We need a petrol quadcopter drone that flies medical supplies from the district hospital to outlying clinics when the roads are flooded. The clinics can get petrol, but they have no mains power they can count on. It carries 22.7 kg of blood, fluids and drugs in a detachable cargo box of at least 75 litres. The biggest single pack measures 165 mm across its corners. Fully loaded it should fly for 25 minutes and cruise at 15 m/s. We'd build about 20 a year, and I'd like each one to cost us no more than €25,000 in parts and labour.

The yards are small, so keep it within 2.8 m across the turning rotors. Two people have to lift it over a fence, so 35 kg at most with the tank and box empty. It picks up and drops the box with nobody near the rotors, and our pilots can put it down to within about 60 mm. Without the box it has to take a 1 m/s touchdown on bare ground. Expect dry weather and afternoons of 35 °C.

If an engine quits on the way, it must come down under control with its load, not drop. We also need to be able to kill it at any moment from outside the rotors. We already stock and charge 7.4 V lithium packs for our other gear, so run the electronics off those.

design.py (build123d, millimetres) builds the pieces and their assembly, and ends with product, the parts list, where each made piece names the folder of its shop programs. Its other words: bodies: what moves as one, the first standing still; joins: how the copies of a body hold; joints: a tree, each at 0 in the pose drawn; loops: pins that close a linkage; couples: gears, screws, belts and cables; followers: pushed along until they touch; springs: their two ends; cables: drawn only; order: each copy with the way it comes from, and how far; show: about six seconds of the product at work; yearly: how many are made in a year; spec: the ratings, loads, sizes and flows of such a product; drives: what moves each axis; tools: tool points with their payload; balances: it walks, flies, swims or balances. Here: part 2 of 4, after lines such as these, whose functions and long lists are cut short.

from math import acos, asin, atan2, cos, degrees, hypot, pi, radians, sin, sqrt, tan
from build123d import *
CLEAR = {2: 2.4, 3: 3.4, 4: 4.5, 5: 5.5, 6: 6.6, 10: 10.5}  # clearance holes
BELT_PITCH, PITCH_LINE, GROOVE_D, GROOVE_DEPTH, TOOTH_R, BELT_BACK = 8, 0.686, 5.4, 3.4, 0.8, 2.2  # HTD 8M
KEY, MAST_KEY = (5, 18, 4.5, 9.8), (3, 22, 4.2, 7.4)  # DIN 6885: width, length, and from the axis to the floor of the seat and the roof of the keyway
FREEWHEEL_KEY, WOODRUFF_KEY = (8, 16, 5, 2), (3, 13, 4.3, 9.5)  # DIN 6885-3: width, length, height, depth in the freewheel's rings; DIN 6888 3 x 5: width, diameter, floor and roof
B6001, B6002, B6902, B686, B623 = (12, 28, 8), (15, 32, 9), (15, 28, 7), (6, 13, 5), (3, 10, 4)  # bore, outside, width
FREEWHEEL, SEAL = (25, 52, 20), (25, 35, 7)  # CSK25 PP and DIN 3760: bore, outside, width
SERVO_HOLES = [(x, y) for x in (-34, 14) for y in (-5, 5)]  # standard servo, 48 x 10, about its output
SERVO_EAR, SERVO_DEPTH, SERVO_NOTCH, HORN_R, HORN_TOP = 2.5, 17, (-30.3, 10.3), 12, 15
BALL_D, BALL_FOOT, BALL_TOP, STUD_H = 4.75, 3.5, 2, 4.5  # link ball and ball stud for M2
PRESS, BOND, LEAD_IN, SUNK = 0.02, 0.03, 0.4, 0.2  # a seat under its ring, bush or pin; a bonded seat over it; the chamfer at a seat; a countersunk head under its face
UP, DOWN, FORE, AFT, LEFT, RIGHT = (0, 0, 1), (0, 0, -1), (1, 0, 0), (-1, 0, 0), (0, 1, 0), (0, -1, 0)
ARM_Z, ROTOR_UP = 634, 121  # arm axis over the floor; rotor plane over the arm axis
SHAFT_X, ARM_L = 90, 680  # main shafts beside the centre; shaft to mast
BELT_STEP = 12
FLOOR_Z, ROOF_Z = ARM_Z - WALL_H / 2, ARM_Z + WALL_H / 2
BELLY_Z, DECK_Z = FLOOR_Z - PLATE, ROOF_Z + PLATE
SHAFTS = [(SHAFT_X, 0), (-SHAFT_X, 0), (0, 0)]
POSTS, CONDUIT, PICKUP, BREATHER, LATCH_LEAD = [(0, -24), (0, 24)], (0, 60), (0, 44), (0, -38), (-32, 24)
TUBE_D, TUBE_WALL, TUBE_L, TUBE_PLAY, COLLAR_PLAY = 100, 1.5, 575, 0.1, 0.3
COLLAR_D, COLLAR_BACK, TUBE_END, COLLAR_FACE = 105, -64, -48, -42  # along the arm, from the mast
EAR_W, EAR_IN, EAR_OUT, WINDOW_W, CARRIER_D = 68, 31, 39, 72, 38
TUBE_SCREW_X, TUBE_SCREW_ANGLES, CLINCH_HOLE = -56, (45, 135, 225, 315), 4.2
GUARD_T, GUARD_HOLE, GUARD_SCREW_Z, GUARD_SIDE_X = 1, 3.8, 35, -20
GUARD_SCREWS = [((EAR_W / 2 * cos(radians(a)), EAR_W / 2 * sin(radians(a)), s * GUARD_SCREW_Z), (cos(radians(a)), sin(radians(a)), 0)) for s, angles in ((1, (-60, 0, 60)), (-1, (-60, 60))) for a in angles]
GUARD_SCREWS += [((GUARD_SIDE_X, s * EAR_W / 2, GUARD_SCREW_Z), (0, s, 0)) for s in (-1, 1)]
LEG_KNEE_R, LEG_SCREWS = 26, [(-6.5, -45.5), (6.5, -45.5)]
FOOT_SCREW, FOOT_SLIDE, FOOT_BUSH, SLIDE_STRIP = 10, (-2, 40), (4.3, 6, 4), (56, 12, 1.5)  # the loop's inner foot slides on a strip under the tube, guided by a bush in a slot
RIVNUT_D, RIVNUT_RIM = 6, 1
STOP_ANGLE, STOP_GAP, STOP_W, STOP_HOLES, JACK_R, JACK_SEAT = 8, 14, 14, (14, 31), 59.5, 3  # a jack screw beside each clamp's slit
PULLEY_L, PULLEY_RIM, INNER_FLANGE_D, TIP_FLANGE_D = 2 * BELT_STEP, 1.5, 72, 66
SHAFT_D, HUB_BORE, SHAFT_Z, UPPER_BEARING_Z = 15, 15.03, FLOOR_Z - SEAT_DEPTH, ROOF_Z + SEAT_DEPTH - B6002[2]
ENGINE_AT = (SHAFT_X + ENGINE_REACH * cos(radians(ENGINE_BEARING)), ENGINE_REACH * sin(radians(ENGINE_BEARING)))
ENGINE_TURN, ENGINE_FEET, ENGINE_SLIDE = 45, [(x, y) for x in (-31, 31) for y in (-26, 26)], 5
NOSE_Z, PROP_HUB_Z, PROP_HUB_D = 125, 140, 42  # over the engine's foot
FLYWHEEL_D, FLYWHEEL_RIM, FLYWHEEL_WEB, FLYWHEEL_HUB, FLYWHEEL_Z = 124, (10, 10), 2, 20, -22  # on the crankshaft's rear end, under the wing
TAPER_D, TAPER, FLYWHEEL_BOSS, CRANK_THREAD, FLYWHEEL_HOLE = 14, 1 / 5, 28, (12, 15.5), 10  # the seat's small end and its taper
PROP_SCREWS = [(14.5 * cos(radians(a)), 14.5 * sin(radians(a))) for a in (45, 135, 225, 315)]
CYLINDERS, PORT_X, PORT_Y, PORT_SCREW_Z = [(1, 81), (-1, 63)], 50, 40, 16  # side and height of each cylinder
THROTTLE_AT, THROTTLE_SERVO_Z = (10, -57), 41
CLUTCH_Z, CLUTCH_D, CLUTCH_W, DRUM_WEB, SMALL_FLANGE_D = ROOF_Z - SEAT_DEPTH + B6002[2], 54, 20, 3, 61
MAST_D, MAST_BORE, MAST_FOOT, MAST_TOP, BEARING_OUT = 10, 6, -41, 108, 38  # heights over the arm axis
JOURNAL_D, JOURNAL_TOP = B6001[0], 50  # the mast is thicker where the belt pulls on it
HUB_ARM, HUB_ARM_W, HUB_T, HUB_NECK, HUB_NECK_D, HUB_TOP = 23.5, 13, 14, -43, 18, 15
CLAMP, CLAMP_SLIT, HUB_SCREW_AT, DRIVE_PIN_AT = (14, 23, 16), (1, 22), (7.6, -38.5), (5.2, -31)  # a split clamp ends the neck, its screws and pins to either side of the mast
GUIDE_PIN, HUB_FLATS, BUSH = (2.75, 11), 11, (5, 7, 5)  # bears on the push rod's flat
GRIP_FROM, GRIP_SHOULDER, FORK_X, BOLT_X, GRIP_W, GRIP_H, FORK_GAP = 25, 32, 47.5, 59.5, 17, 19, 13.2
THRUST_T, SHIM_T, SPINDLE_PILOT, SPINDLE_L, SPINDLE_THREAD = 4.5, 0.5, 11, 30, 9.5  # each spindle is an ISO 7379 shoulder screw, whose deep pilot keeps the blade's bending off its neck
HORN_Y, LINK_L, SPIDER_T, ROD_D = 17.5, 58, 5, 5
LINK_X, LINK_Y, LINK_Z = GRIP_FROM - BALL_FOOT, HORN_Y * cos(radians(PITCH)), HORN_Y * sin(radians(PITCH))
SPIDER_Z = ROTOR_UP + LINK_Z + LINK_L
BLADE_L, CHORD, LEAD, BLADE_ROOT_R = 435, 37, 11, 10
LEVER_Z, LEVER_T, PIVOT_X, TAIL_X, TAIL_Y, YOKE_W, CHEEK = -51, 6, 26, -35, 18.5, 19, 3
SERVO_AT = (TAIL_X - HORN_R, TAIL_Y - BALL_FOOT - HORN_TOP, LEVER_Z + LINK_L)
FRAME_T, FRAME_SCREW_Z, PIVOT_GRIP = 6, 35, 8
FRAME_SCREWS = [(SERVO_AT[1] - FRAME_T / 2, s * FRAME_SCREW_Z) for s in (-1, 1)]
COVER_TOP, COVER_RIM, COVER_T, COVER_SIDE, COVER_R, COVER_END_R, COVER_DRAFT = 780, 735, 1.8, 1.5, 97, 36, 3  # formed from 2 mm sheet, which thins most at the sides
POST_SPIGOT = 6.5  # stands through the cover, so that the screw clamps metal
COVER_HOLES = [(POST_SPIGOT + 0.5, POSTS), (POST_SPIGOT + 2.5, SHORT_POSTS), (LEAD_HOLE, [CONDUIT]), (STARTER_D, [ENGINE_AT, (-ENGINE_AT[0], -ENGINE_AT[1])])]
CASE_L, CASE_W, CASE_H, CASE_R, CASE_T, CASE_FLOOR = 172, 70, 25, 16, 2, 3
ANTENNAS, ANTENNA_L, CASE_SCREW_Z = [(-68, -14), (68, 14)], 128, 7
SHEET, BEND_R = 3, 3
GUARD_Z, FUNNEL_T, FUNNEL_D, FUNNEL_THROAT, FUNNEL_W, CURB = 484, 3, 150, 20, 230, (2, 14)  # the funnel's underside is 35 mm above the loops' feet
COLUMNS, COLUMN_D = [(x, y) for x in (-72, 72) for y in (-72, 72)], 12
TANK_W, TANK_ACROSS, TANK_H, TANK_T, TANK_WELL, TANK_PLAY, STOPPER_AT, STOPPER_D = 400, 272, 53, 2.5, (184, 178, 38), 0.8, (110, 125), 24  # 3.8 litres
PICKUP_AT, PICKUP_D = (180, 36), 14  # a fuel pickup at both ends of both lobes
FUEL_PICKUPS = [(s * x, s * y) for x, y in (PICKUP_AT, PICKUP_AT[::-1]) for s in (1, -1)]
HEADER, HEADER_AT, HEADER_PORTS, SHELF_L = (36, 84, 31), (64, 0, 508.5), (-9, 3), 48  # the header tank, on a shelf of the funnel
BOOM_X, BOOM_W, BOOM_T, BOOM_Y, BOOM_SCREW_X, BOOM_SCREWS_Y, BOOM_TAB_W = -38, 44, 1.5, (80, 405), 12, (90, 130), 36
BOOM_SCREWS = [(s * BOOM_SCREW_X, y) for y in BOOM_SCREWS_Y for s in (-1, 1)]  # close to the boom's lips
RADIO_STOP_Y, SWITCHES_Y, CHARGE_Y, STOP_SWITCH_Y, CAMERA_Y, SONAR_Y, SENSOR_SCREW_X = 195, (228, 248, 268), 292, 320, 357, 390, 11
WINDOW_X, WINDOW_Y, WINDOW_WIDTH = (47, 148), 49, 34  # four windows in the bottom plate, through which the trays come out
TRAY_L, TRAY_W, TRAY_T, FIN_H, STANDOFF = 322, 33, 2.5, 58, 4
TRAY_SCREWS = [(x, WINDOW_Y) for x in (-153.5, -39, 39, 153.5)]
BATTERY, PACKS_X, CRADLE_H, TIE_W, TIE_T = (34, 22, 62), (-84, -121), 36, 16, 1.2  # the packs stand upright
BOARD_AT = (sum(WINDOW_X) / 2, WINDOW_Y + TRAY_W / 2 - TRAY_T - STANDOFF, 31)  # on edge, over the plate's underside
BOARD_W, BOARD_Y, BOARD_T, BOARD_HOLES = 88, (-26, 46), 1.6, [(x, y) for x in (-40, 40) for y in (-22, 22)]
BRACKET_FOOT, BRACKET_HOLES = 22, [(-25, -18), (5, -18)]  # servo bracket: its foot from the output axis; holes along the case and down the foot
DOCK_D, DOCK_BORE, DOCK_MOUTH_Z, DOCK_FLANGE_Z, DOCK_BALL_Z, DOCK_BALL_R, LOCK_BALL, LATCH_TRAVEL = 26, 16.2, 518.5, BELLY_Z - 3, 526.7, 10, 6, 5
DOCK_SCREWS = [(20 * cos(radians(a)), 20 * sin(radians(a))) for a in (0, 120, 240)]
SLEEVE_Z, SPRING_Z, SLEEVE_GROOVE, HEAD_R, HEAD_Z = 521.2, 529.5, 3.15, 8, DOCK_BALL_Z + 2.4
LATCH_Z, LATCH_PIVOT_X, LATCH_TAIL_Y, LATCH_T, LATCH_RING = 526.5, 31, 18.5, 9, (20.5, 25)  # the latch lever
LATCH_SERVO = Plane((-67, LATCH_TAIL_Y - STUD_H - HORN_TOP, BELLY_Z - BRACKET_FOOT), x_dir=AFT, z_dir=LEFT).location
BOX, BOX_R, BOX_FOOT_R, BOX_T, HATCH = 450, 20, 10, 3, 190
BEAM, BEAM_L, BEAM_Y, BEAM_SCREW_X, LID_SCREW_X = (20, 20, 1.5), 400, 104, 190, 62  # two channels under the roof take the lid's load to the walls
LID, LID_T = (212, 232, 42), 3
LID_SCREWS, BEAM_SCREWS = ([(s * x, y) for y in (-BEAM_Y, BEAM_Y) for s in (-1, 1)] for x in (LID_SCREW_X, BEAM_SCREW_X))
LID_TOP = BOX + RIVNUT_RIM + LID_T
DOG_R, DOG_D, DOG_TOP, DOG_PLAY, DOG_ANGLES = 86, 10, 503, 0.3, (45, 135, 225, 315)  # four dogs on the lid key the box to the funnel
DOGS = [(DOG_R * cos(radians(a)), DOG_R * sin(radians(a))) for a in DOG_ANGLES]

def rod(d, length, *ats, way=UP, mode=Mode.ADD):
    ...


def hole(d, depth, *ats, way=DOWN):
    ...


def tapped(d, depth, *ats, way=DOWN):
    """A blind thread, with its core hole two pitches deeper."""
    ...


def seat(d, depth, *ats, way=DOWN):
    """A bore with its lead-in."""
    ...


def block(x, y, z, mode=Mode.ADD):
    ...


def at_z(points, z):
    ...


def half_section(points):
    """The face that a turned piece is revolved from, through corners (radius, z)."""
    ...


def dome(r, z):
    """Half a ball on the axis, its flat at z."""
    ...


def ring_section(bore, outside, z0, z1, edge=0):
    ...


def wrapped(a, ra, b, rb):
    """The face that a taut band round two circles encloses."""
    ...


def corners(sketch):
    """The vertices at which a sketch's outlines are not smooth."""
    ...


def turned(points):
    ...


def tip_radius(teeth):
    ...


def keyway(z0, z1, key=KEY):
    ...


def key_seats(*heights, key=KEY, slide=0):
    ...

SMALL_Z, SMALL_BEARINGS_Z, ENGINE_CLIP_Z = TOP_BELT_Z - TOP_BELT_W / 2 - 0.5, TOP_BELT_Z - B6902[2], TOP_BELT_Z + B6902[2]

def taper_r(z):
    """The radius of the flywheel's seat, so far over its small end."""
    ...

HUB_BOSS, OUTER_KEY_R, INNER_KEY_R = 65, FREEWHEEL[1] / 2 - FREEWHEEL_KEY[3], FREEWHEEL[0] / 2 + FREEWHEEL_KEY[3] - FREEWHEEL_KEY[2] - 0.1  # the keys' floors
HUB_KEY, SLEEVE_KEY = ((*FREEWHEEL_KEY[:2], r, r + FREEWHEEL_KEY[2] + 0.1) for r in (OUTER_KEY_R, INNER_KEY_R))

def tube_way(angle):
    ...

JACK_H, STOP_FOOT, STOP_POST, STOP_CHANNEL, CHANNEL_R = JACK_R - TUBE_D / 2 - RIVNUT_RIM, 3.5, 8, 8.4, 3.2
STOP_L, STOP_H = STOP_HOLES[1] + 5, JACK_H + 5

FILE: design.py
def make_arm_stop():
    """An angle under the tube, for the jack screw, with a gusset on either side of its screws; z = 0 lies on its rivet nuts."""
    with BuildPart() as stop:
        with BuildSketch(Plane.XZ):
            Polygon((0, 0), (STOP_L, 0), (STOP_L, STOP_FOOT + 1), (STOP_POST, STOP_H), (0, STOP_H), align=None)
        extrude(amount=STOP_W / 2, both=True)
        with BuildSketch(Plane.XY.offset(STOP_FOOT)), Locations((STOP_POST, 0)):
            RectangleRounded(STOP_L, STOP_CHANNEL, CHANNEL_R, align=(Align.MIN, Align.CENTER))
        extrude(amount=STOP_H, mode=Mode.SUBTRACT)
        hole(CLEAR[4], STOP_FOOT, *[(x, 0) for x in STOP_HOLES], way=UP)
        hole(5, STOP_POST + 1, (0, 0, JACK_H), way=FORE)
    return stop.part


TIP_COLLAR = [(0, TUBE_END), ((TUBE_D + COLLAR_PLAY) / 2, TUBE_END), ((TUBE_D + COLLAR_PLAY) / 2, COLLAR_BACK, 0.6), (COLLAR_D / 2, COLLAR_BACK, 0.4), (COLLAR_D / 2, COLLAR_FACE), (0, COLLAR_FACE)]


def make_tip_housing():
    """A collar over the tube's end, and two ears that carry the mast."""
    with BuildPart() as housing:
        revolve(Rot(0, 90, 0) * half_section(TIP_COLLAR), Axis.X)
        with BuildSketch(Plane.XY.offset(EAR_IN), Plane.XY.offset(-EAR_OUT)):
            Circle(EAR_W / 2)
            Rectangle(-COLLAR_FACE, EAR_W, align=(Align.MAX, Align.CENTER))
        extrude(amount=EAR_OUT - EAR_IN)
        with BuildSketch(Plane.YZ.offset(TUBE_END)):
            RectangleRounded(WINDOW_W, 2 * EAR_IN, 10.5)
        extrude(amount=COLLAR_FACE - TUBE_END, mode=Mode.SUBTRACT)
        for s in (-1, 1):
            seat(CARRIER_D, EAR_OUT, (0, 0, s * EAR_OUT), way=(0, 0, -s))
        with BuildSketch(Plane.XY.offset(-EAR_OUT)):  # way for the servo's link
            with Locations((TAIL_X + 0.5, TAIL_Y - 0.5)):
                RectangleRounded(12, 10, 3.2)
        extrude(amount=EAR_OUT - EAR_IN, mode=Mode.SUBTRACT)
        hole(3, EAR_OUT - EAR_IN, (PIVOT_X, 0, -EAR_IN))
        for at, way in GUARD_SCREWS:
            tapped(3, 6.5, at, way=-Vector(way))
        for angle in TUBE_SCREW_ANGLES:
            hole(CLEAR[3], COLLAR_D, (TUBE_SCREW_X, 0, 0), way=tube_way(angle))
        hole(4, COLLAR_FACE - TUBE_END, *[(TUBE_END, y, z) for y, z in LEG_SCREWS], way=FORE)
        tapped(3, 7.5, *[(TUBE_END, y, z) for y, z in FRAME_SCREWS], way=FORE)
    return housing.part


CARRIER_SPIGOT, CARRIER_SEAT = (CARRIER_D - BOND) / 2, (B6001[1] + BOND) / 2  # radii
CARRIER = [(12, 28), (CARRIER_SPIGOT, 28, 0.6), (CARRIER_SPIGOT, EAR_OUT), (21.5, EAR_OUT), (21.5, EAR_OUT + 3, 0.5),
           (CARRIER_SEAT, EAR_OUT + 3, 0.8), (CARRIER_SEAT, BEARING_OUT - B6001[2]), (12, BEARING_OUT - B6001[2])]


def make_bearing_carrier():
    """Bonded into its ear from outside, so that lift and weight both draw a flange home. Its bearing is bonded too, and so keeps its clearance, warm or cold."""
    return turned(CARRIER)


GUARD_END = COLLAR_FACE + 1


def make_tip_guard():
    with BuildPart() as guard:
        with BuildSketch(Plane.XY.offset(-EAR_OUT)):
            for r, mode in ((EAR_W / 2 + GUARD_T, Mode.ADD), (EAR_W / 2, Mode.SUBTRACT)):
                Circle(r, mode=mode)
                Rectangle(-GUARD_END, 2 * r, align=(Align.MAX, Align.CENTER), mode=mode)
        extrude(amount=2 * EAR_OUT)
        for at, way in GUARD_SCREWS:
            hole(GUARD_HOLE, 3, Vector(at) - Vector(way), way=way)
    return guard.part


# ---- Masts and heads
BUSH_SEAT = (BUSH[1] - PRESS) / 2  # radius
MAST = [(BUSH_SEAT, MAST_FOOT, 0.3), (8, MAST_FOOT, 0.3), (8, -BEARING_OUT), (JOURNAL_D / 2, -BEARING_OUT), (JOURNAL_D / 2, JOURNAL_TOP), (MAST_D / 2, JOURNAL_TOP + 4),
        (MAST_D / 2, MAST_TOP, 0.5), (MAST_BORE / 2, MAST_TOP), (MAST_BORE / 2, MAST_FOOT + BUSH[2]), (BUSH_SEAT, MAST_FOOT + BUSH[2])]
BETWEEN_BEARINGS = BEARING_OUT - B6001[2]
SHORT_MAST_SPACER, MAST_SPACER, LONG_MAST_SPACER = (ring_section(JOURNAL_D + 0.1, 16, 0, BETWEEN_BEARINGS - PULLEY_L / 2 + s * BELT_STEP, 0.3) for s in (-1, 0, 1))


def make_mast():
    """Its long key seat serves the pulley at any of the three belts' heights; the hub's drive pins lie in its two notches."""
    with BuildPart() as mast:
        revolve(half_section(MAST), Axis.Z)
        extrude(key_seats(-PULLEY_RIM / 2, key=MAST_KEY, slide=2 * BELT_STEP), MAST_KEY[0], mode=Mode.SUBTRACT)
        hole(3.03, 2 * MAST_D, *[(-MAST_D, s * DRIVE_PIN_AT[0], ROTOR_UP + DRIVE_PIN_AT[1]) for s in (-1, 1)], way=FORE)
    return mast.part


def make_short_mast_spacer():
    return turned(SHORT_MAST_SPACER)


def make_mast_spacer():
    return turned(MAST_SPACER)


def make_long_mast_spacer():
    return turned(LONG_MAST_SPACER)


MAST_COLLAR, COLLAR_SCREW_Z = [(JOURNAL_D / 2 + 0.02, 0, 0.3), (8.3, 0), (8.3, 1.5), (10, 1.5), (10, 11, 0.8), (JOURNAL_D / 2 + 0.02, 11, 0.3)], 6.5


def make_mast_collar():
    with BuildPart() as collar:
        revolve(half_section(MAST_COLLAR), Axis.Z)
        hole(4, JOURNAL_D, (0, 0, COLLAR_SCREW_Z), way=FORE)
    return collar.part


ROD_SHOULDER, ROD_TOP = LEVER_Z + 3, SPIDER_Z - SPIDER_T / 2
ROD_FOOT = ROD_SHOULDER - B623[2] - 5.5
PUSH_ROD = [(0, ROD_FOOT), (1.5, ROD_FOOT, 0.4), (1.5, ROD_SHOULDER), (ROD_D / 2 - 0.02, ROD_SHOULDER), (ROD_D / 2 - 0.02, ROD_TOP, 0.2), (0, ROD_TOP)]
ROD_FLAT = (GUIDE_PIN[0] - 1.05, ROTOR_UP + GUIDE_PIN[1], 7.6)  # from the axis, height, length: its ends stop the travel


def make_push_rod():
    x, z, length = ROD_FLAT
    with BuildPart() as push_rod:
        revolve(half_section(PUSH_ROD), Axis.Z)
        block((x, ROD_D), (-ROD_D, ROD_D), (z - length / 2, z + length / 2), Mode.SUBTRACT)
        tapped(3, 6.5, (0, 0, ROD_TOP))
    return push_rod.part


HUB_SEAT, HUB_DISC = MAST_TOP - ROTOR_UP + 0.5, hypot(HUB_ARM, HUB_ARM_W / 2) + 0.5
CLAMP_R, CLAMP_TOP = hypot(*CLAMP[:2]) / 2, HUB_NECK + CLAMP[2]
HUB = [(MAST_D / 2 + 0.01, HUB_NECK, 0.4), (CLAMP_R, HUB_NECK), (CLAMP_R, CLAMP_TOP), (HUB_NECK_D / 2, CLAMP_TOP), (HUB_NECK_D / 2, -HUB_T / 2), (HUB_DISC, -HUB_T / 2), (HUB_DISC, HUB_T / 2), (7, HUB_T / 2), (7, HUB_TOP, 1),
       (2.7, HUB_TOP), (2.7, HUB_SEAT + BUSH[2] + 1), (BUSH_SEAT, HUB_SEAT + BUSH[2] + 1), (BUSH_SEAT, HUB_SEAT), (MAST_D / 2 + 0.01, HUB_SEAT)]
HUB_SCREWS = [((s * CLAMP[0] / 2, s * HUB_SCREW_AT[0], HUB_SCREW_AT[1]), (s, 0, 0)) for s in (-1, 1)]  # from opposite sides, for balance
DRIVE_PINS = [(-CLAMP[0] / 2, s * DRIVE_PIN_AT[0], DRIVE_PIN_AT[1]) for s in (-1, 1)]


def make_hub():
    """Two screws draw its split neck onto the mast, and two pins through notches of the mast hold it against lift and torque."""
    with BuildPart() as hub:
        revolve(half_section(HUB), Axis.Z)
        with BuildSketch() as round_arms:
            Circle(HUB_DISC + 1)
            Rectangle(2 * HUB_ARM, HUB_ARM_W, mode=Mode.SUBTRACT)
            Rectangle(HUB_ARM_W, 2 * HUB_ARM, mode=Mode.SUBTRACT)
            fillet(round_arms.vertices().sort_by_distance((0, 0, 0))[:4], 4.5)
        extrude(amount=HUB_T / 2, both=True, mode=Mode.SUBTRACT)
        with BuildSketch(Plane.XY.offset(HUB_NECK)):
            Circle(HUB_DISC)
            RectangleRounded(*CLAMP[:2], 1, mode=Mode.SUBTRACT)
        extrude(amount=CLAMP[2], mode=Mode.SUBTRACT)
        block((-CLAMP_SLIT[0] / 2, CLAMP_SLIT[0] / 2), (-HUB_DISC, HUB_DISC), (HUB_NECK, HUB_NECK + CLAMP_SLIT[1]), Mode.SUBTRACT)
        for s in (-1, 1):
            block((-HUB_T, HUB_T), (s * HUB_FLATS / 2, s * HUB_T), (HUB_T / 2, HUB_TOP), Mode.SUBTRACT)
        for way in (FORE, LEFT, AFT, RIGHT):
            seat(B686[0], SPINDLE_PILOT, Vector(way) * HUB_ARM, way=-Vector(way))
            hole(5, HUB_ARM, Vector(way) * HUB_ARM, way=-Vector(way))
        for at, way in HUB_SCREWS:
            hole(4.2, CLAMP[0] / 2, at, way=-Vector(way))
            hole(4, CLAMP[0], at, way=-Vector(way))
        hole(3 - PRESS, CLAMP[0], *DRIVE_PINS, way=FORE)
        hole(2 - PRESS, 2 * HUB_T, (GUIDE_PIN[0], -HUB_T, GUIDE_PIN[1]), way=LEFT)
    return hub.part


PITCH_ARM_T = 5.5


def make_grip():
    """The same on both faces of its middle plane, so that it serves either hand."""
    with BuildPart() as grip:
        with BuildSketch(Plane.YZ.offset(GRIP_FROM)):
            RectangleRounded(GRIP_W, GRIP_H, 5)
        extrude(amount=BOLT_X + GRIP_W / 2 - GRIP_FROM)
        with BuildSketch(Plane.YZ.offset(GRIP_FROM)):
            add(wrapped((4, 0), 4.5, (HORN_Y, 0), 3))
        extrude(amount=PITCH_ARM_T)
        with BuildSketch() as plan:
            Rectangle(BOLT_X, 3 * HORN_Y, align=(Align.MIN, Align.CENTER))
            with Locations((BOLT_X, 0)):
                Circle(GRIP_W / 2 - 0.01)
        extrude(amount=GRIP_H, both=True, mode=Mode.INTERSECT)
        block((FORK_X, 2 * BOLT_X), (-GRIP_W, GRIP_W), (-FORK_GAP / 2, FORK_GAP / 2), Mode.SUBTRACT)
        seat(B686[1] - PRESS / 2, B686[2], (GRIP_FROM, 0, 0), way=FORE)
        hole(B686[1] - PRESS / 2, FORK_X - GRIP_SHOULDER, (GRIP_SHOULDER, 0, 0), way=FORE)
        hole(9, FORK_X, (GRIP_FROM, 0, 0), way=FORE)
        hole(4.1, GRIP_H, (BOLT_X, 0, GRIP_H / 2))
        hole(2, PITCH_ARM_T, (GRIP_FROM, HORN_Y, 0), way=FORE)
    return grip.part


SPIDER_FACE = LINK_X - BALL_FOOT


def make_spider():
    """A four-pointed plate over the hub; it is turned over for the other hand."""
    point = [(SPIDER_FACE, LINK_Y - 3), (SPIDER_FACE, LINK_Y + 3), (SPIDER_FACE - 9, LINK_Y + 3), (-2, 13)]
    with BuildPart() as spider:
        with BuildSketch() as star:
            Polygon(*[Vector(p).rotate(Axis.Z, 90 * k) for k in range(4) for p in point], align=None)
            fillet(star.vertices().sort_by_distance((0, 0, 0))[:4], 10)
        extrude(amount=SPIDER_T / 2, both=True)
        Hole(3.1 / 2)
        for k in range(4):
            tapped(2, 5.5, Vector(SPIDER_FACE, LINK_Y).rotate(Axis.Z, 90 * k), way=Vector(AFT).rotate(Axis.Z, 90 * k))
    return spider.part


def make_yoke():
    """Holds the push rod's bearing between the lever's cheeks; the bearing is bonded in, as the rod pulls it both ways."""
    with BuildPart() as yoke:
        with BuildSketch(Plane.XY.offset(-2.5)):
            RectangleRounded(15, YOKE_W, 3)
        extrude(amount=6.5)
        seat(B623[1] + BOND, 5, (0, 0, 4))
        Hole(4.25)
        hole(3 - PRESS, YOKE_W, (0, -YOKE_W / 2, 0), way=LEFT)
    return yoke.part


def make_pitch_lever():
    """A fork from the pivot past the yoke, and a tail to the servo's link."""
    inside, tail = YOKE_W / 2 + 0.2, TAIL_Y - BALL_FOOT
    outside, end = inside + CHEEK, PIVOT_X + 3.5
    with BuildPart() as lever:
        with BuildSketch() as plan:
            Polygon((end, -outside), (end, -inside), (-11, -inside), (-11, inside), (end, inside), (end, outside), (-12, outside), (-24, tail), (TAIL_X - 3.2, tail), (TAIL_X - 3.2, tail - 5),
                    (-27, tail - 5), (-17, 2), (-17, -outside + 4), (-13, -outside), align=None)
            fillet(plan.vertices().filter_by(lambda v: v.X in (-11, -12, -27) or (v.X, v.Y) == (-17, 2)), 3.2)
        extrude(amount=LEVER_T / 2, both=True)
        hole(3.03, 2 * outside, (PIVOT_X, -outside, 0), way=LEFT)
        with BuildSketch(Plane.XZ):
            SlotCenterToCenter(1, 3.05)
        extrude(amount=outside, both=True, mode=Mode.SUBTRACT)
        hole(2, 5, (TAIL_X, tail, 0), way=RIGHT)
    return lever.part


def pivot(height):
    """A block that hangs on one screw, with a pin to either side so far under its seat."""
    with BuildPart() as piece:
        with BuildSketch(Plane.XY.offset(-3)):
            RectangleRounded(8.5, YOKE_W, 1.5)
        extrude(amount=height + 3)
        hole(CLEAR[3], height, (0, 0, height))
        hole(6, height + 3 - PIVOT_GRIP, (0, 0, -3), way=UP)
        hole(3 - PRESS, YOKE_W, (0, -YOKE_W / 2, 0), way=LEFT)
    return piece.part


def make_pivot_block():
    return pivot(-EAR_OUT - LEVER_Z)


def make_latch_block():
    return pivot(BELLY_Z - LATCH_Z)


def make_servo_frame():
    """Drawn about the servo's output, like the servo; two wings bear on the collar's end wall."""
    x0, wall, front = -SERVO_AT[2], TUBE_END - SERVO_AT[0], 9
    half = [(FRAME_SCREW_Z - 4, -7), (FRAME_SCREW_Z + 4, -7), (FRAME_SCREW_Z + 4, wall), (EAR_IN - 0.5, wall), (EAR_IN - 0.5, front)]
    with BuildPart() as frame:
        with BuildSketch():
            Polygon((x0 + 24, -15), *[(x0 + x, y) for x, y in half], (10.3, front), (10.3, -10.3), (-30.3, -10.3), (-30.3, front), *[(x0 - x, y) for x, y in half[::-1]], (x0 - 24, -15), align=None)
            with Locations((9.3, -9.3), (-29.3, -9.3), (x0 + EAR_IN + 0.5, wall + 1), (x0 - EAR_IN - 0.5, wall + 1)):
                Circle(1.6, mode=Mode.SUBTRACT)
        extrude(amount=-FRAME_T)
        hole(3, FRAME_T, *SERVO_HOLES)
        hole(CLEAR[3], 7 + wall, *[(x0 + s * FRAME_SCREW_Z, wall, -FRAME_T / 2) for s in (-1, 1)], way=RIGHT)
    return frame.part


# ---- Sheet metal
def bent_strip(points, thickness):
    """The section of a sheet that lies left of the line through points, its corners bent."""
    def beside(k):
        ways = [(Vector(b) - Vector(a)).normalized().rotate(Axis.Z, 90) for a, b in zip(points, points[1:])][max(k - 1, 0):k + 1]
        return Vector(points[k]) + (ways[0] + ways[-1]) * (thickness / (1 + ways[0].dot(ways[-1])))
    with BuildSketch() as strip:
        Polygon(*points, *[beside(k) for k in reversed(range(len(points)))], align=None)
        for k in range(1, len(points) - 1):
            left = (Vector(points[k]) - Vector(points[k - 1])).cross(Vector(points[k + 1]) - Vector(points[k])).Z > 0
            for corner, outer in ((Vector(points[k]), left), (beside(k), not left)):
                fillet(strip.vertices().sort_by_distance(corner)[0], BEND_R + thickness * outer)
    return strip.sketch


BRACKET_X, BRACKET_REACH, BRACKET_DROP = (-40, 20), -11, -27


def make_servo_bracket():
    """An angle for the throttle and latch servos, drawn about the servo's output."""
    with BuildPart() as bracket:
        extrude(Plane.YZ.offset(BRACKET_X[0]) * bent_strip([(BRACKET_FOOT, BRACKET_DROP), (BRACKET_FOOT, 0), (BRACKET_REACH, 0)], SHEET), BRACKET_X[1] - BRACKET_X[0], dir=FORE)
        block(SERVO_NOTCH, (BRACKET_REACH, SERVO_NOTCH[1]), (-SHEET, 0), Mode.SUBTRACT)
        hole(3, SHEET, *SERVO_HOLES)
        hole(CLEAR[4], SHEET, *[(x, BRACKET_FOOT, z) for x, z in BRACKET_HOLES], way=RIGHT)
    return bracket.part


BOOM_LIP, SENSORS_Y = 16, (CAMERA_Y, SONAR_Y, RADIO_STOP_Y)
BOOM_HOLES = [(CLEAR[4], BOOM_SCREWS), (6.2, [(0, y) for y in SWITCHES_Y]), (12.3, [(0, CHARGE_Y)]), (16.3, [(0, STOP_SWITCH_Y)]), (8, [(0, y) for y in SENSORS_Y]),
              (CLEAR[3], [(s * SENSOR_SCREW_X, y) for s in (-1, 1) for y in SENSORS_Y])]


def make_sensor_boom():
    """A channel behind the body: camera and sonar look down past the box, and the radio stop, the switches and the charging socket hang under it."""
    with BuildPart() as boom:
        section = bent_strip([(-BOOM_W / 2, BOOM_LIP), (-BOOM_W / 2, 0), (BOOM_W / 2, 0), (BOOM_W / 2, BOOM_LIP)], BOOM_T)
        extrude(Plane.XZ.offset(-BOOM_Y[0]) * section, BOOM_Y[1] - BOOM_Y[0], dir=LEFT)
        for d, places in BOOM_HOLES:
            hole(d, BOOM_T, *places, way=UP)
    return boom.part


def make_box_lid():
    with BuildPart() as lid:
        with BuildSketch():
            RectangleRounded(*LID)
        extrude(amount=LID_T)
        hole(CLEAR[6], LID_T, *LID_SCREWS, way=UP)
        hole(CLEAR[5], LID_T, *DOGS, way=UP)
        hole(CLEAR[10], LID_T, (0, 0), way=UP)
    return lid.part


# ---- Cover, antenna box and tray
def cover_outline(grow):
    """Round both large pulleys, and out along each belt."""
    with BuildSketch() as outline:
        SlotCenterToCenter(2 * SHAFT_X, 2 * (COVER_R + grow))
        with PolarLocations(0, 2):
            add(wrapped(SHAFTS[0], COVER_R + grow, ENGINE_AT, COVER_END_R + grow))
        fillet(corners(outline), 20 - grow)
    return outline.face()


def cover_form(top=0, side=0, below=0):
    """The cover's shape, so far under its outer skin at top and side, and on below its rim; z = 0 is its top."""
    height, slope = COVER_TOP - COVER_RIM + below, tan(radians(COVER_DRAFT))
    with BuildPart() as form:
        loft([Pos(0, 0, -depth) * cover_outline(depth * slope - side) for depth in (top, height)], ruled=True)
        fillet(form.edges().group_by(Axis.Z)[-1], 6 - side)
    return form.part


def make_belt_cover():
    with BuildPart() as cover:
        add(cover_form())
        add(cover_form(COVER_T, COVER_SIDE, 1), mode=Mode.SUBTRACT)
        for d, places in COVER_HOLES:
            hole(d, 2 * COVER_T, *places)
    return cover.part


def post_section(foot, top):
    """From its foot's height to the cover, and as a spigot on up to the washer."""
    length = COVER_TOP - COVER_T - foot
    return [(0, -7), (2, -7, 0.5), (2, -1.5), (1.5, -1.5), (1.5, 0), (5, 0, 0.3), (5, length, 0.3), (POST_SPIGOT / 2, length), (POST_SPIGOT / 2, top - foot), (0, top - foot)]


COVER_POST, BRACKET_POST = post_section(DECK_Z, COVER_TOP + CASE_FLOOR), post_section(ROOF_Z, COVER_TOP)

def post(section):
    with BuildPart() as piece:
        revolve(half_section(section), Axis.Z)
        tapped(4, 10, (0, 0, section[-1][1]))
    return piece.part


def make_cover_post():
    return post(COVER_POST)


def make_bracket_post():
    return post(BRACKET_POST)


def make_antenna_box():
    with BuildPart() as case:
        for under, mode in ((0, Mode.ADD), (CASE_T, Mode.SUBTRACT)):
            with BuildPart(mode=mode) as skin:
                with BuildSketch():
                    RectangleRounded(CASE_L - 2 * under, CASE_W - 2 * under, CASE_R - under)
                extrude(amount=CASE_H - under)
                fillet(skin.edges().group_by(Axis.Z)[-1], 9 - under)
        hole(6.5, 2 * CASE_T, *at_z(ANTENNAS, CASE_H))  # SMA bulkhead
        for s in (-1, 1):
            hole(CLEAR[3], CASE_T, (s * CASE_L / 2, 0, CASE_SCREW_Z), way=(-s, 0, 0))
        hole(9, CASE_T, (CONDUIT[0], CASE_W / 2, 13), way=RIGHT)  # cable outlet
    return case.part


CASE_INSIDE = CASE_L / 2 - CASE_T - 0.3


def make_antenna_box_floor():
    with BuildPart() as floor:
        with BuildSketch():
            RectangleRounded(2 * CASE_INSIDE, CASE_W - 2 * CASE_T - 0.6, CASE_R - CASE_T)
        extrude(amount=CASE_FLOOR)
        for s in (-1, 1):
            block((s * CASE_INSIDE, s * (CASE_INSIDE - 8)), (-5, 5), (0, CASE_SCREW_Z + 4.5))
            hole(4, 8, (s * CASE_INSIDE, 0, CASE_SCREW_Z), way=(-s, 0, 0))
        hole(POST_SPIGOT + 0.5, CASE_FLOOR, *POSTS, way=UP)
    return floor.part


BOARD_BOSSES = [(BOARD_AT[0] + x, BOARD_AT[1], BOARD_AT[2] + z) for x, z in BOARD_HOLES]


def make_tray():
    """Closes two windows from below, with a fin for a board and a cradle for two packs; z = 0 is the plate's underside."""
    (x0, x1), back = (WINDOW_X[0] + 1, WINDOW_X[1] - 1), WINDOW_Y + TRAY_W / 2
    with BuildPart() as tray:
        with BuildSketch():
            with Locations((0, WINDOW_Y)):
                RectangleRounded(TRAY_L, TRAY_W, 5)
        extrude(amount=-TRAY_T)
        block((x0, x1), (back - TRAY_T, back), (0, FIN_H))
        with BuildSketch(Plane.XZ.offset(-back)):
            with Locations((BOARD_AT[0], BOARD_AT[2])):
                RectangleRounded(62, 34, 6)
        extrude(amount=TRAY_T, mode=Mode.SUBTRACT)
        with BuildSketch(Plane.YZ.offset(x0), Plane.YZ.offset(x1 - TRAY_T)):  # cheeks
            Polygon((back - TRAY_W, 0), (back, 0), (back, FIN_H), (back - 6, FIN_H), align=None)
        extrude(amount=TRAY_T)
        rod(8, STANDOFF, *BOARD_BOSSES, way=LEFT)
        hole(4, STANDOFF + TRAY_T, *BOARD_BOSSES, way=LEFT)
        with BuildSketch():
            with Locations(*[(x, WINDOW_Y) for x in PACKS_X]):
                Rectangle(BATTERY[0] + 4.6, BATTERY[1] + 4.6)
                Rectangle(BATTERY[0] + 0.6, BATTERY[1] + 0.6, mode=Mode.SUBTRACT)
                Rectangle(TIE_W + 1, TRAY_W, mode=Mode.SUBTRACT)
        extrude(amount=CRADLE_H)
        with BuildSketch():  # slots for the straps
            with Locations(*[(x, WINDOW_Y + s * (BATTERY[1] + TIE_T) / 2) for x in PACKS_X for s in (-1, 1)]):
                Rectangle(TIE_W + 1, TIE_T + 1)
        extrude(amount=-TRAY_T, mode=Mode.SUBTRACT)
        hole(CLEAR[4], TRAY_T, *TRAY_SCREWS)
    return tray.part


def make_power_board():
    with BuildPart() as board:
        block((-BOARD_W / 2, BOARD_W / 2), BOARD_Y, (0, BOARD_T))
        hole(3.2, BOARD_T, *BOARD_HOLES, way=UP)
    return board.part


# ---- Tank, dock and cargo box
def tank_plan(width, across, r):
    """A square, with the two corners cut off that point to the engines."""
    with BuildSketch() as plan:
        Rectangle(width, width)
        Rectangle(2 * width, across, rotation=45, mode=Mode.INTERSECT)
        fillet(plan.vertices(), r)
    return plan.sketch


def tank_form(under=0):
    """The tank's shape, so far under its skin: a flat ring round the latch, dimpled under two screws of the trays."""
    with BuildPart() as form:
        with BuildSketch(Plane.XY.offset(under)):
            add(tank_plan(TANK_W - 2 * under, TANK_ACROSS - 2 * under, 40 - under))
            RectangleRounded(TANK_WELL[0] + 2 * under, TANK_WELL[1] + 2 * under, TANK_WELL[2] + under, mode=Mode.SUBTRACT)
        extrude(amount=TANK_H - 2 * under)
        fillet(form.edges().group_by(Axis.Z)[0] + form.edges().group_by(Axis.Z)[-1], 7 - under)
        with Locations(*[(s * TRAY_SCREWS[-1][0], s * TRAY_SCREWS[-1][1], TANK_H - 4 - under) for s in (-1, 1)]):
            Cone(7 + under / 2, 13 + under / 2, 6, align=(Align.CENTER, Align.CENTER, Align.MIN), mode=Mode.SUBTRACT)
    return form.part


def make_fuel_tank():
    with BuildPart() as tank:
        add(tank_form())
        add(tank_form(TANK_T), mode=Mode.SUBTRACT)
        hole(STOPPER_D, 2 * TANK_T, (*STOPPER_AT, TANK_H))
        hole(PICKUP_D, 2 * TANK_T, *at_z(FUEL_PICKUPS, TANK_H))
    return tank.part


def make_dock_funnel():
    """Leads the plug home from 75 mm aside, turns the box square by four notches for its dogs, and carries and shields both tanks; z = 0 is its underside."""
    top, mouth, throat = DOCK_MOUTH_Z - 0.2 - GUARD_Z, FUNNEL_D / 2, FUNNEL_THROAT / 2
    apex, seat_z = DOG_TOP - DOG_D / 2 + (DOG_D / 2 + DOG_PLAY) * sqrt(2) - GUARD_Z, BELLY_Z - GUARD_Z
    shelf_x, shelf_z = (HEADER_AT[0] - HEADER[0] / 2, HEADER_AT[0] + HEADER[0] / 2), HEADER_AT[2] - GUARD_Z
    with BuildPart() as funnel:
        extrude(tank_plan(FUNNEL_W, TANK_ACROSS, 20), FUNNEL_T)
        with BuildSketch():  # the curb inside the tank's well
            RectangleRounded(TANK_WELL[0] - 2 * TANK_PLAY, TANK_WELL[1] - 2 * TANK_PLAY, TANK_WELL[2] - TANK_PLAY)
            offset(amount=-CURB[0], mode=Mode.SUBTRACT)
        extrude(amount=FUNNEL_T + CURB[1])
        rod(COLUMN_D, seat_z, *COLUMNS)
        block(shelf_x, (-SHELF_L / 2, SHELF_L / 2), (0, shelf_z))
        block(shelf_x, (TRAY_T - SHELF_L / 2, SHELF_L / 2 - TRAY_T), (FUNNEL_T, shelf_z - TRAY_T), Mode.SUBTRACT)
        revolve(half_section([(0, 0), (mouth + 1, 0), (mouth + 1, FUNNEL_T), (throat + FUNNEL_T, top), (0, top)]), Axis.Z)
        for wall, mode in ((FUNNEL_T, Mode.ADD), (0, Mode.SUBTRACT)):
            peak = apex + wall * sqrt(2)
            with BuildSketch(*[Plane(Rot(0, 0, a) * Plane.YZ.offset(DOG_R).location) for a in DOG_ANGLES]):
                Polygon((-peak, 0), (peak, 0), (0, peak), align=None)
            extrude(amount=DOG_D / 2 + 2 + wall, both=True, mode=mode)
        revolve(half_section([(0, 0), (mouth, 0), (throat, top - 1.8), (throat, top), (0, top)]), Axis.Z, mode=Mode.SUBTRACT)
        hole(8.4, seat_z - 4, *COLUMNS, way=UP)
        hole(CLEAR[4], seat_z, *COLUMNS, way=UP)
    return funnel.part


CLIP_Z, SEAT_CONE = SLEEVE_Z - 1.2, HEAD_Z + HEAD_R * sqrt(2)  # where the 45 degree seat of the plug's head would meet the axis
DOCK_SOCKET = [(DOCK_BORE / 2, DOCK_MOUTH_Z, 2.5), (DOCK_D / 2, DOCK_MOUTH_Z, 0.3), (DOCK_D / 2, CLIP_Z - 0.1), (12.4, CLIP_Z - 0.1), (12.4, SLEEVE_Z), (DOCK_D / 2, SLEEVE_Z),
               (DOCK_D / 2, DOCK_FLANGE_Z), (25, DOCK_FLANGE_Z), (25, BELLY_Z), (4, BELLY_Z), (4, SEAT_CONE - 4), (DOCK_BORE / 2, SEAT_CONE - DOCK_BORE / 2)]
BALL_SEAT = DOCK_BALL_R - 1.3
BALL_WAYS = [Vector(FORE).rotate(Axis.Z, a) for a in (60, 180, 300)]


def make_dock_socket():
    """The ball cage of a hose coupling; each ball's hole ends in a seat that keeps it from falling in."""
    with BuildPart() as socket:
        revolve(half_section(DOCK_SOCKET), Axis.Z)
        hole(CLEAR[4], BELLY_Z - DOCK_FLANGE_Z, *at_z(DOCK_SCREWS, BELLY_Z))
        for way in BALL_WAYS:
            hole(LOCK_BALL + 0.1, DOCK_D, Vector(0, 0, DOCK_BALL_Z) + way * BALL_SEAT, way=way)
            hole(LOCK_BALL - 0.6, DOCK_D, (0, 0, DOCK_BALL_Z), way=way)
    return socket.part


BALL_OUT, LOCK_Z = 1.4, DOCK_BALL_Z - 1.5  # how far the balls give way to the plug; where the ramp that drives them back ends
GROOVE_Z = [LATCH_Z - LATCH_TRAVEL / 2 + s * SLEEVE_GROOVE / 2 for s in (-1, 1)]
DOCK_SLEEVE = [(DOCK_D / 2 + 1.5, SLEEVE_Z), (19, SLEEVE_Z), (19, GROOVE_Z[0]), (16, GROOVE_Z[0]), (16, GROOVE_Z[1]), (19, GROOVE_Z[1]), (19, GROOVE_Z[1] + 1.5), (16, GROOVE_Z[1] + 3),
               (16, SPRING_Z), (DOCK_D / 2 + 0.05, SPRING_Z), (DOCK_D / 2 + 0.05, LOCK_Z), (DOCK_D / 2 + 1.5, LOCK_Z - 2)]


def make_dock_sleeve():
    return turned(DOCK_SLEEVE)


def make_latch_lever():
    """A ring whose two pins run in the sleeve's groove, and a slotted tail for the servo's stud. It works both ways, so the servo's angle tells whether the latch is shut."""
    inside, tail, end = YOKE_W / 2 + 0.2, LATCH_TAIL_Y + 2, LATCH_SERVO.position.X + 1
    with BuildPart() as lever:
        with BuildSketch() as plan:
            Circle(LATCH_RING[1])
            with Locations((LATCH_PIVOT_X + 4, inside + CHEEK / 2), (LATCH_PIVOT_X + 4, -inside - CHEEK / 2)):
                Rectangle(LATCH_PIVOT_X, CHEEK, align=(Align.MAX, Align.CENTER))
            Polygon((end, tail - 4), (0, tail - 4), (0, tail), (end, tail), align=None)
            Circle(LATCH_RING[0], mode=Mode.SUBTRACT)
            fillet([v for v in corners(plan) if abs(hypot(v.X, v.Y) - LATCH_RING[1]) < 0.01], 2.1)
        extrude(amount=LATCH_T / 2, both=True)
        hole(3.03, 2 * LATCH_RING[1], (LATCH_PIVOT_X, -LATCH_RING[1], 0), way=LEFT)
        hole(3 - PRESS, 2 * LATCH_RING[1], (0, -LATCH_RING[1], 0), way=LEFT)
        with BuildSketch(Plane.XZ.offset(-tail)):
            with Locations((end + 8, 0)):
                SlotCenterToCenter(7, BALL_D + 0.1)
        extrude(amount=4, mode=Mode.SUBTRACT)
    return lever.part


SPRING_WIRE, SPRING_D = 1.2, 29.5  # 8 N shut, 10 N open


def make_latch_spring():
    return turned(ring_section(SPRING_D - 2 * SPRING_WIRE, SPRING_D, 0, DOCK_FLANGE_Z - SPRING_Z))


STEM_R, PLUG_FLANGE = 6, (16, 3)
DOCK_PLUG = [(0, LID_TOP - 18), (5, LID_TOP - 18, 1), (5, LID_TOP - 3.15), (3.9, LID_TOP - 3.15), (3.9, LID_TOP), (PLUG_FLANGE[0], LID_TOP), (PLUG_FLANGE[0], LID_TOP + PLUG_FLANGE[1]), (HEAD_R, LID_TOP + 6),
             (HEAD_R, LID_TOP + 12), (STEM_R, LID_TOP + 14), (STEM_R, HEAD_Z - HEAD_R + STEM_R), (HEAD_R, HEAD_Z), (0, HEAD_Z)]


def make_dock_plug():
    """A domed head on a slim stem, so that it enters and leaves the socket askew by 12 degrees."""
    with BuildPart() as plug:
        revolve(half_section(DOCK_PLUG), Axis.Z)
        dome(HEAD_R, HEAD_Z)
    return plug.part


DOG = [(0, 0), (DOG_D / 2, 0, 0.3), (DOG_D / 2, DOG_TOP - DOG_D / 2 - LID_TOP), (0, DOG_TOP - DOG_D / 2 - LID_TOP)]


def make_dock_dog():
    with BuildPart() as dog:
        revolve(half_section(DOG), Axis.Z)
        dome(*DOG[2])
        tapped(5, 11, (0, 0), way=UP)
    return dog.part


def make_roof_beam():
    """A channel, its back at z = 0."""
    width, height, wall = BEAM
    with BuildPart() as beam:
        block((-BEAM_L / 2, BEAM_L / 2), (-width / 2, width / 2), (0, height))
        block((-BEAM_L / 2, BEAM_L / 2), (wall - width / 2, width / 2 - wall), (wall, height), Mode.SUBTRACT)
        hole(9, wall, (-LID_SCREW_X, 0), (LID_SCREW_X, 0), way=UP)
        hole(CLEAR[5], wall, (-BEAM_SCREW_X, 0), (BEAM_SCREW_X, 0), way=UP)
    return beam.part


def box_form(under=0):
    with BuildPart() as form:
        with BuildSketch(Plane.XY.offset(under)):
            RectangleRounded(BOX - 2 * under, BOX - 2 * under, BOX_R - under)
        extrude(amount=BOX - 2 * under)
        fillet(form.edges().group_by(Axis.Z)[-1], BOX_R - 1 - under)
        fillet(form.edges().group_by(Axis.Z)[0], BOX_FOOT_R - under)
    return form.part


def make_cargo_box():
    with BuildPart() as box:
        add(box_form())
        add(box_form(BOX_T), mode=Mode.SUBTRACT)
        hole(HATCH, 2 * BOX_T, (0, 0, BOX))
        hole(9, 2 * BOX_T, *at_z(LID_SCREWS, BOX))
        hole(CLEAR[6], 2 * BOX_T, *at_z(BEAM_SCREWS, BOX))
    return box.part


# ---- Standard parts
def screw(section, key, depth):
    """A screw from its half section, with a hexagon socket."""
    with BuildPart() as piece:
        revolve(half_section(section), Axis.Z)
        with BuildSketch(Plane.XY.offset(section[-1][1])):
            RegularPolygon(key / 2, 6, major_radius=False)
        extrude(amount=-depth, mode=Mode.SUBTRACT)
    return piece.part


def shank(d, length):
    return [(0, -length), (d / 2, -length, 0.1 * d)]


def make_cap_screw(d, length):
    head, key = {2: (3.8, 1.5), 3: (5.5, 2.5), 4: (7, 3), 5: (8.5, 4), 6: (10, 5)}[d]
    return screw([*shank(d, length), (d / 2, 0), (head / 2, 0), (head / 2, d, 0.1 * d), (0, d)], key, 0.55 * d)


def make_button_screw(d, length):
    head, key = {3: (5.7, 2), 4: (7.6, 2.5), 5: (9.5, 3), 6: (10.5, 4)}[d]
    return screw([*shank(d, length), (d / 2, 0), (head / 2, 0), (head / 2, 0.08 * d), (0.42 * head, 0.3 * d), (0.22 * head, 0.55 * d), (0, 0.55 * d)], key, 0.35 * d)


def make_countersunk_screw(d, length):
    return screw([*shank(d, length), (d / 2, -0.62 * d), (1.12 * d, 0), (0, 0)], 2.5, 0.45 * d)


def make_set_screw(d, length):
    return screw([*shank(d, length), (d / 2, 0), (0, 0)], d / 2, 0.6 * d)


def make_nut(d, flats, height, collar=0):
    with BuildPart() as nut:
        with BuildSketch():
            RegularPolygon(flats / 2, 6, major_radius=False)
        extrude(amount=height)
        if collar:
            rod(0.94 * flats, height + collar, (0, 0))
        Hole(d / 2)
    return nut.part


def make_ring(bore, outside, length):
    """A washer, shim, bush or insert."""
    return turned(ring_section(bore, outside, 0, length))


def make_pin(d, length):
    return turned([(0, 0), (d / 2, 0, 0.1 * d), (d / 2, length, 0.1 * d), (0, length)])


def make_inner_ring(bore, outside, width):
    track, land = (bore / 2 + share * (outside - bore) for share in (0.1, 0.16))
    return turned([(bore / 2, 0), (land, 0), (land, 0.3 * width), (track, 0.3 * width), (track, 0.7 * width), (land, 0.7 * width), (land, width), (bore / 2, width)])


def make_outer_ring(bore, outside, width):
    """With its two seals, and the balls as one ring that runs in the inner ring's track"""
    balls, lip, race = (bore / 2 + share * (outside - bore) + gap for share, gap in ((0.1, 0.1), (0.16, 0.3), (0.38, 0)))
    half = [(outside / 2, 0), (lip, 0), (lip, 0.08 * width), (race, 0.08 * width), (race, 0.34 * width), (balls, 0.34 * width)]
    return turned(half[::-1] + [(r, width - z) for r, z in half])


def make_key(size, height=None):
    with BuildPart() as key:
        extrude(key_seats(0, key=size), height or size[0])
    return key.part


def make_woodruff_key():
    width, d, floor, roof = WOODRUFF_KEY
    with BuildPart() as key:
        rod(d, width, (floor + d / 2, -width / 2), way=LEFT)
        block((roof - 0.2, floor + d), (-width, width), (-d, d), Mode.SUBTRACT)
    return key.part


def make_freewheel():
    """Both rings have a keyway; rings, balls and sprags are drawn as one."""
    with BuildPart() as freewheel:
        add(make_ring(*FREEWHEEL))
        for x in ((OUTER_KEY_R, FREEWHEEL[1]), (-SLEEVE_KEY[3], 0)):
            block(x, (-FREEWHEEL_KEY[0] / 2, FREEWHEEL_KEY[0] / 2), (0, FREEWHEEL[2]), Mode.SUBTRACT)
    return freewheel.part


def make_slide_strip():
    """Lies along the underside of a tube."""
    length, width, thickness = SLIDE_STRIP
    with BuildPart() as strip:
        rod(TUBE_D + 2 * thickness, length, (0, 0), way=FORE)
        hole(TUBE_D, length, (0, 0), way=FORE)
        block((0, length), (-width / 2, width / 2), (-TUBE_D, 0), Mode.INTERSECT)
    return strip.part


def make_spindle():
    """A shoulder screw, its shoulder ground 0.02 under the bearings' bore; z = 0 is the underside of its head."""
    r, foot = B686[0] / 2 - 0.01, -SPINDLE_L
    return screw([*shank(5, SPINDLE_L + SPINDLE_THREAD), (2.5, foot), (r, foot), (r, 0), (5, 0), (5, 4.5, 0.4), (0, 4.5)], 3, 2.4)


def make_rivet_nut(d, outside, length, end=0):
    """Open, or closed by an end so thick."""
    inside = [(0, length), (0, length - end), (d / 2, length - end)] if end else [(d / 2, length)]
    return turned([(d / 2, -RIVNUT_RIM), (outside / 2 + 1.5, -RIVNUT_RIM), (outside / 2 + 1.5, 0), (outside / 2, 0), (outside / 2, length), *inside])


def make_clinch_nut():
    """M3, pressed into the tube's wall from inside; z = 0 is the tube's skin."""
    return turned([(1.5, 0), (CLINCH_HOLE / 2, 0), (CLINCH_HOLE / 2, -1.6), (3.2, -1.6), (3.2, -3.1), (1.5, -3.1)])


def make_thumb_screw():
    return turned([*shank(6, 14), (3, 0), (12, 0), (12, 5, 0.8), (0, 5)])


def make_grommet(d, wall, rim):
    r = d / 2
    return turned([(r - 1.2, -1.5), (r + rim, -1.5, 0.5), (r + rim, 0), (r, 0), (r, wall), (r + rim, wall), (r + rim, wall + 1.5, 0.5), (r - 1.2, wall + 1.5)])


def make_circlip(bore, outside, thickness):
    with BuildPart() as clip:
        revolve(half_section(ring_section(bore, outside, 0, thickness)), Axis.Z)
        block((0, outside), (-bore / 12, bore / 12), (0, thickness), Mode.SUBTRACT)
    return clip.part


def make_breather():
    with BuildPart() as breather:
        rod(8, 7, (0, 0), way=DOWN)
        add(make_nut(3, 12, 4))
        rod(10, 9, (0, 0))
    return breather.part


def make_lock_ball():
    with BuildPart() as ball:
        Sphere(LOCK_BALL / 2)
    return ball.part


def make_belt(first, second, reach, width):
    """The belt's back, on the tips of two pulleys of so many teeth."""
    with BuildPart() as belt:
        with BuildSketch():
            for over, mode in ((BELT_BACK, Mode.ADD), (0.02, Mode.SUBTRACT)):
                add(wrapped((0, 0), tip_radius(first) + over, (reach, 0), tip_radius(second) + over), mode=mode)
        extrude(amount=width / 2, both=True)
    return belt.part


# ---- Bought units
def make_blade():
    """A symmetric 435 mm helicopter blade, along x from the rotor's axis, its leading edge toward +y."""
    tip = BOLT_X - BLADE_ROOT_R + BLADE_L
    rows = [(BOLT_X + 4, 9, -9, 6.5), (BOLT_X + 60, LEAD, LEAD - CHORD, 5), (tip - 22, LEAD, LEAD - CHORD, 4.6), (tip - 11, LEAD - 2.5, LEAD - CHORD, 4.2),
            (tip - 4, LEAD - 8, LEAD - CHORD, 3.4), (tip, LEAD - 20, LEAD - CHORD, 2)]  # x, leading and trailing edge, thickness
    naca = lambda t: 5 * (0.2969 * sqrt(t) - 0.126 * t - 0.3516 * t ** 2 + 0.2843 * t ** 3 - 0.09 * t ** 4)
    sections = []
    for x, lead, trail, thick in rows:
        side = [(lead + (trail - lead) * t, thick * naca(t)) for t in (1, 0.7, 0.4, 0.2, 0.07, 0.015)]
        points = [Vector(x, y, z) for y, z in [*side, (lead, 0), *[(y, -z) for y, z in side[::-1]]]]
        sections.append(Face(Wire([Edge.make_spline(points, parameters=list(range(len(points)))), Edge.make_line(points[-1], points[0])])))
    with BuildPart() as blade:
        loft(sections, ruled=True)
        rod(2 * BLADE_ROOT_R, 7, (BOLT_X, 0, -3.5))
        rod(14, FORK_GAP, (BOLT_X, 0, -FORK_GAP / 2))
        hole(4.1, FORK_GAP, (BOLT_X, 0, FORK_GAP / 2))
    return blade.part


def make_ball_link():
    """A 2 mm rod between two plastic eyes, upward from the lower ball; the eyes' axes lie along x."""
    with BuildPart() as link:
        rod(2, LINK_L, (0, 0))
        for z, way in ((0, UP), (LINK_L, DOWN)):
            rod(8, 2.6, (-1.3, 0, z), way=FORE)
            rod(4, 11, Vector(0, 0, z) + Vector(way) * 3.4, way=way)
            with Locations((0, 0, z)):
                Sphere(BALL_D / 2 + 0.03, rotation=(0, 90, 0), mode=Mode.SUBTRACT)
    return link.part


def make_link_ball():
    """Drawn about its centre, its foot toward -z."""
    with BuildPart() as ball:
        Sphere(BALL_D / 2)
        block((-BALL_D, BALL_D), (-BALL_D, BALL_D), (BALL_TOP, BALL_D), Mode.SUBTRACT)
        rod(3.2, BALL_FOOT, (0, 0), way=DOWN)
        Hole(1.05)
    return ball.part


def make_ball_stud():
    with BuildPart() as stud:
        revolve(half_section([*shank(2, 3), (1, 0), (1.7, 0), (1.7, 1.2), (1.1, 1.2), (1.1, 4), (0, 4)]), Axis.Z)
        with Locations((0, 0, STUD_H)):
            Sphere(BALL_D / 2)
    return stud.part


def make_servo():
    """A low-profile servo about its output; z = 0 is the underside of its ears."""
    with BuildPart() as servo:
        with BuildSketch(Plane.XY.offset(-SERVO_DEPTH)):
            with Locations((-10, 0)):
                RectangleRounded(40, 20, 1.5)
        extrude(amount=SERVO_DEPTH + 9)
        block((-37.5, 17.5), (-9, 9), (0, SERVO_EAR))
        rod(13, 11, (0, 0))
        hole(6.1, 8, (0, 0, 11))
        hole(CLEAR[3], SERVO_EAR, *SERVO_HOLES, way=UP)
    return servo.part


def make_servo_horn():
    with BuildPart() as horn:
        rod(6, HORN_TOP - 3, (0, 0, 3))
        extrude(Pos(0, 0, HORN_TOP) * wrapped((0, 0), 4.5, (0, HORN_R), 3), 3, dir=DOWN)
        hole(2, 3, (0, HORN_R, HORN_TOP))
    return horn.part


def engine_cylinder():
    with BuildPart() as cylinder:
        revolve(half_section([(0, 0), (26, 0), (26, 114), (9, 114), (9, 128, 2), (0, 128)]), Axis.Z)  # barrel and plug cap
        for heights, length, size, r in (([28], 8, 68, 8), ([36], 22, 60, 14), ([61 + 6.25 * k for k in range(9)], 2, 80, 12), ([113], 4, 60, 18)):  # foot, transfer ports, fins, head
            with BuildSketch(*[Plane.XY.offset(z) for z in heights]):
                RectangleRounded(size, size, r)
            extrude(amount=length)
    return cylinder.part


def make_engine():
    """A 120 cc boxer twin, standing on its back plate, the carburettor toward -y."""
    with BuildPart() as engine:
        with BuildSketch():
            RectangleRounded(80, 70, 9)
        extrude(amount=10)
        with BuildSketch():
            RectangleRounded(56, 70, 6)
        extrude(amount=100)
        revolve(half_section([(0, 100), (28, 100), (23, 108), (PROP_HUB_D / 2, 114), (PROP_HUB_D / 2, NOSE_Z), (0, NOSE_Z)]), Axis.Z)
        with BuildSketch(Plane.XZ, Plane.YZ):  # ribs on the nose
            Polygon((-28, 100), (28, 100), (PROP_HUB_D / 2 - 1, NOSE_Z - 3), (1 - PROP_HUB_D / 2, NOSE_Z - 3), align=None)
        extrude(amount=2, both=True)
        cylinder = engine_cylinder()
        for side, z in CYLINDERS:
            add(Plane((0, 0, z), x_dir=LEFT, z_dir=(side, 0, 0)) * cylinder)
            block((side * PORT_X - 10, side * PORT_X + 10), (0, PORT_Y), (z - 22, z + 22))
            block((side * PORT_X - 10, side * PORT_X + 10), (-35, 0), (z - 16, z - 4))
            hole(16, 10, (side * PORT_X, PORT_Y, z), way=RIGHT)
            hole(5, 14, *[(side * PORT_X, PORT_Y, z + s * PORT_SCREW_Z) for s in (-1, 1)], way=RIGHT)
        block((-19, 19), (-70, 0), (66, 102))  # carburettor
        rod(5, 9, (-8, -60, 102), (8, -60, 102))  # mixture needles
        hole(16, 14, (0, -70, 84), way=LEFT)
        hole(5.1, 20, (*THROTTLE_AT, 66), way=UP)
        hole(20.1, NOSE_Z, (0, 0, NOSE_Z))
        hole(5, 10, *ENGINE_FEET, way=UP)
        hole(4, 10, *[(THROTTLE_AT[0] + x, THROTTLE_AT[1] + BRACKET_FOOT, THROTTLE_SERVO_Z + z) for x, z in BRACKET_HOLES], way=LEFT)
    return engine.part


WOODRUFF_Z = FLYWHEEL_Z + FLYWHEEL_HUB / 2


def make_crankshaft():
    """Its rear end is a taper with a thread, for the flywheel."""
    (d, length), end = CRANK_THREAD, FLYWHEEL_Z + 1
    with BuildPart() as crank:
        revolve(half_section([(0, end - length), (d / 2, end - length, 1), (d / 2, end), (taper_r(1), end), (taper_r(-FLYWHEEL_Z), 0), (10, 0), (10, NOSE_Z + 2), (0, NOSE_Z + 2)]), Axis.Z)
        add(Pos(0, 0, WOODRUFF_Z) * make_woodruff_key(), mode=Mode.SUBTRACT)
        rod(PROP_HUB_D, PROP_HUB_Z - NOSE_Z - 1, (0, 0, NOSE_Z + 1))
        rod(9.98, 4, (0, 0, PROP_HUB_Z))
        hole(5, 12, *at_z(PROP_SCREWS, PROP_HUB_Z))
    return crank.part


def make_throttle_lever():
    """The butterfly's spindle with its fork, drawn about the throttle servo's output."""
    z = HORN_TOP + 3.5
    with BuildPart() as lever:
        rod(5, 86 - THROTTLE_SERVO_Z - z, (0, 0, z))
        extrude(Pos(0, 0, z) * wrapped((0, 0), 5, (0, -HORN_R), 5), 2.5, dir=UP)
        block((-BALL_D / 2 - 0.2, BALL_D / 2 + 0.2), (-2 * HORN_R, 3.5 - HORN_R), (z, z + 2.5), Mode.SUBTRACT)
    return lever.part


MUFFLER_Y = 84


def make_muffler():
    """A canister behind the crankcase, with a header to each cylinder."""
    with BuildPart() as muffler:
        revolve(Pos(0, MUFFLER_Y) * half_section([(0, 14), (25, 14, 5), (25, 122, 5), (0, 122)]), Axis((0, MUFFLER_Y, 0), UP))
        for side, z in CYLINDERS:
            block((side * PORT_X - 10, side * PORT_X + 10), (PORT_Y, PORT_Y + 4), (z - 22, z + 22))
            elbow = Vector(side * PORT_X, PORT_Y + 16, z)
            rod(18, 16, (side * PORT_X, PORT_Y, z), way=LEFT)
            with Locations(elbow):
                Sphere(9.5)
            rod(18, 50, elbow, way=Vector(0, MUFFLER_Y, z) - elbow)
            hole(CLEAR[5], 4, *[(side * PORT_X, PORT_Y, z + s * PORT_SCREW_Z) for s in (-1, 1)], way=LEFT)
        can, knee, way = Vector(0, MUFFLER_Y, 30), Vector(64, 54, 22), Vector(5.5, -1.5, -5.5).normalized()  # the tailpipe blows outward and down, past fan, arm and box
        rod(20, (knee - can).length, can, way=knee - can)
        with Locations(knee):
            Sphere(10.3)
        rod(20, 50, knee, way=way)
        hole(18, 20, knee + way * 50, way=-way)
    return muffler.part


def make_clutch_rotor():
    """A keyed hub whose shoes, 0.22 kg at a radius of 20 mm, fly out at 3,300 rpm and hold 17.6 N m at 7,500; hub and shoes are drawn as one."""
    shoes, top = CLUTCH_D / 2 - 0.3, SMALL_BEARINGS_Z - CLUTCH_Z
    with BuildPart() as rotor:
        revolve(half_section([(SHAFT_D / 2, 0), (9.5, 0), (9.5, 2), (shoes, 2), (shoes, 2 + CLUTCH_W), (9.5, 2 + CLUTCH_W), (9.5, top), (SHAFT_D / 2, top)]), Axis.Z)
        keyway(0, 2 + CLUTCH_W)
    return rotor.part
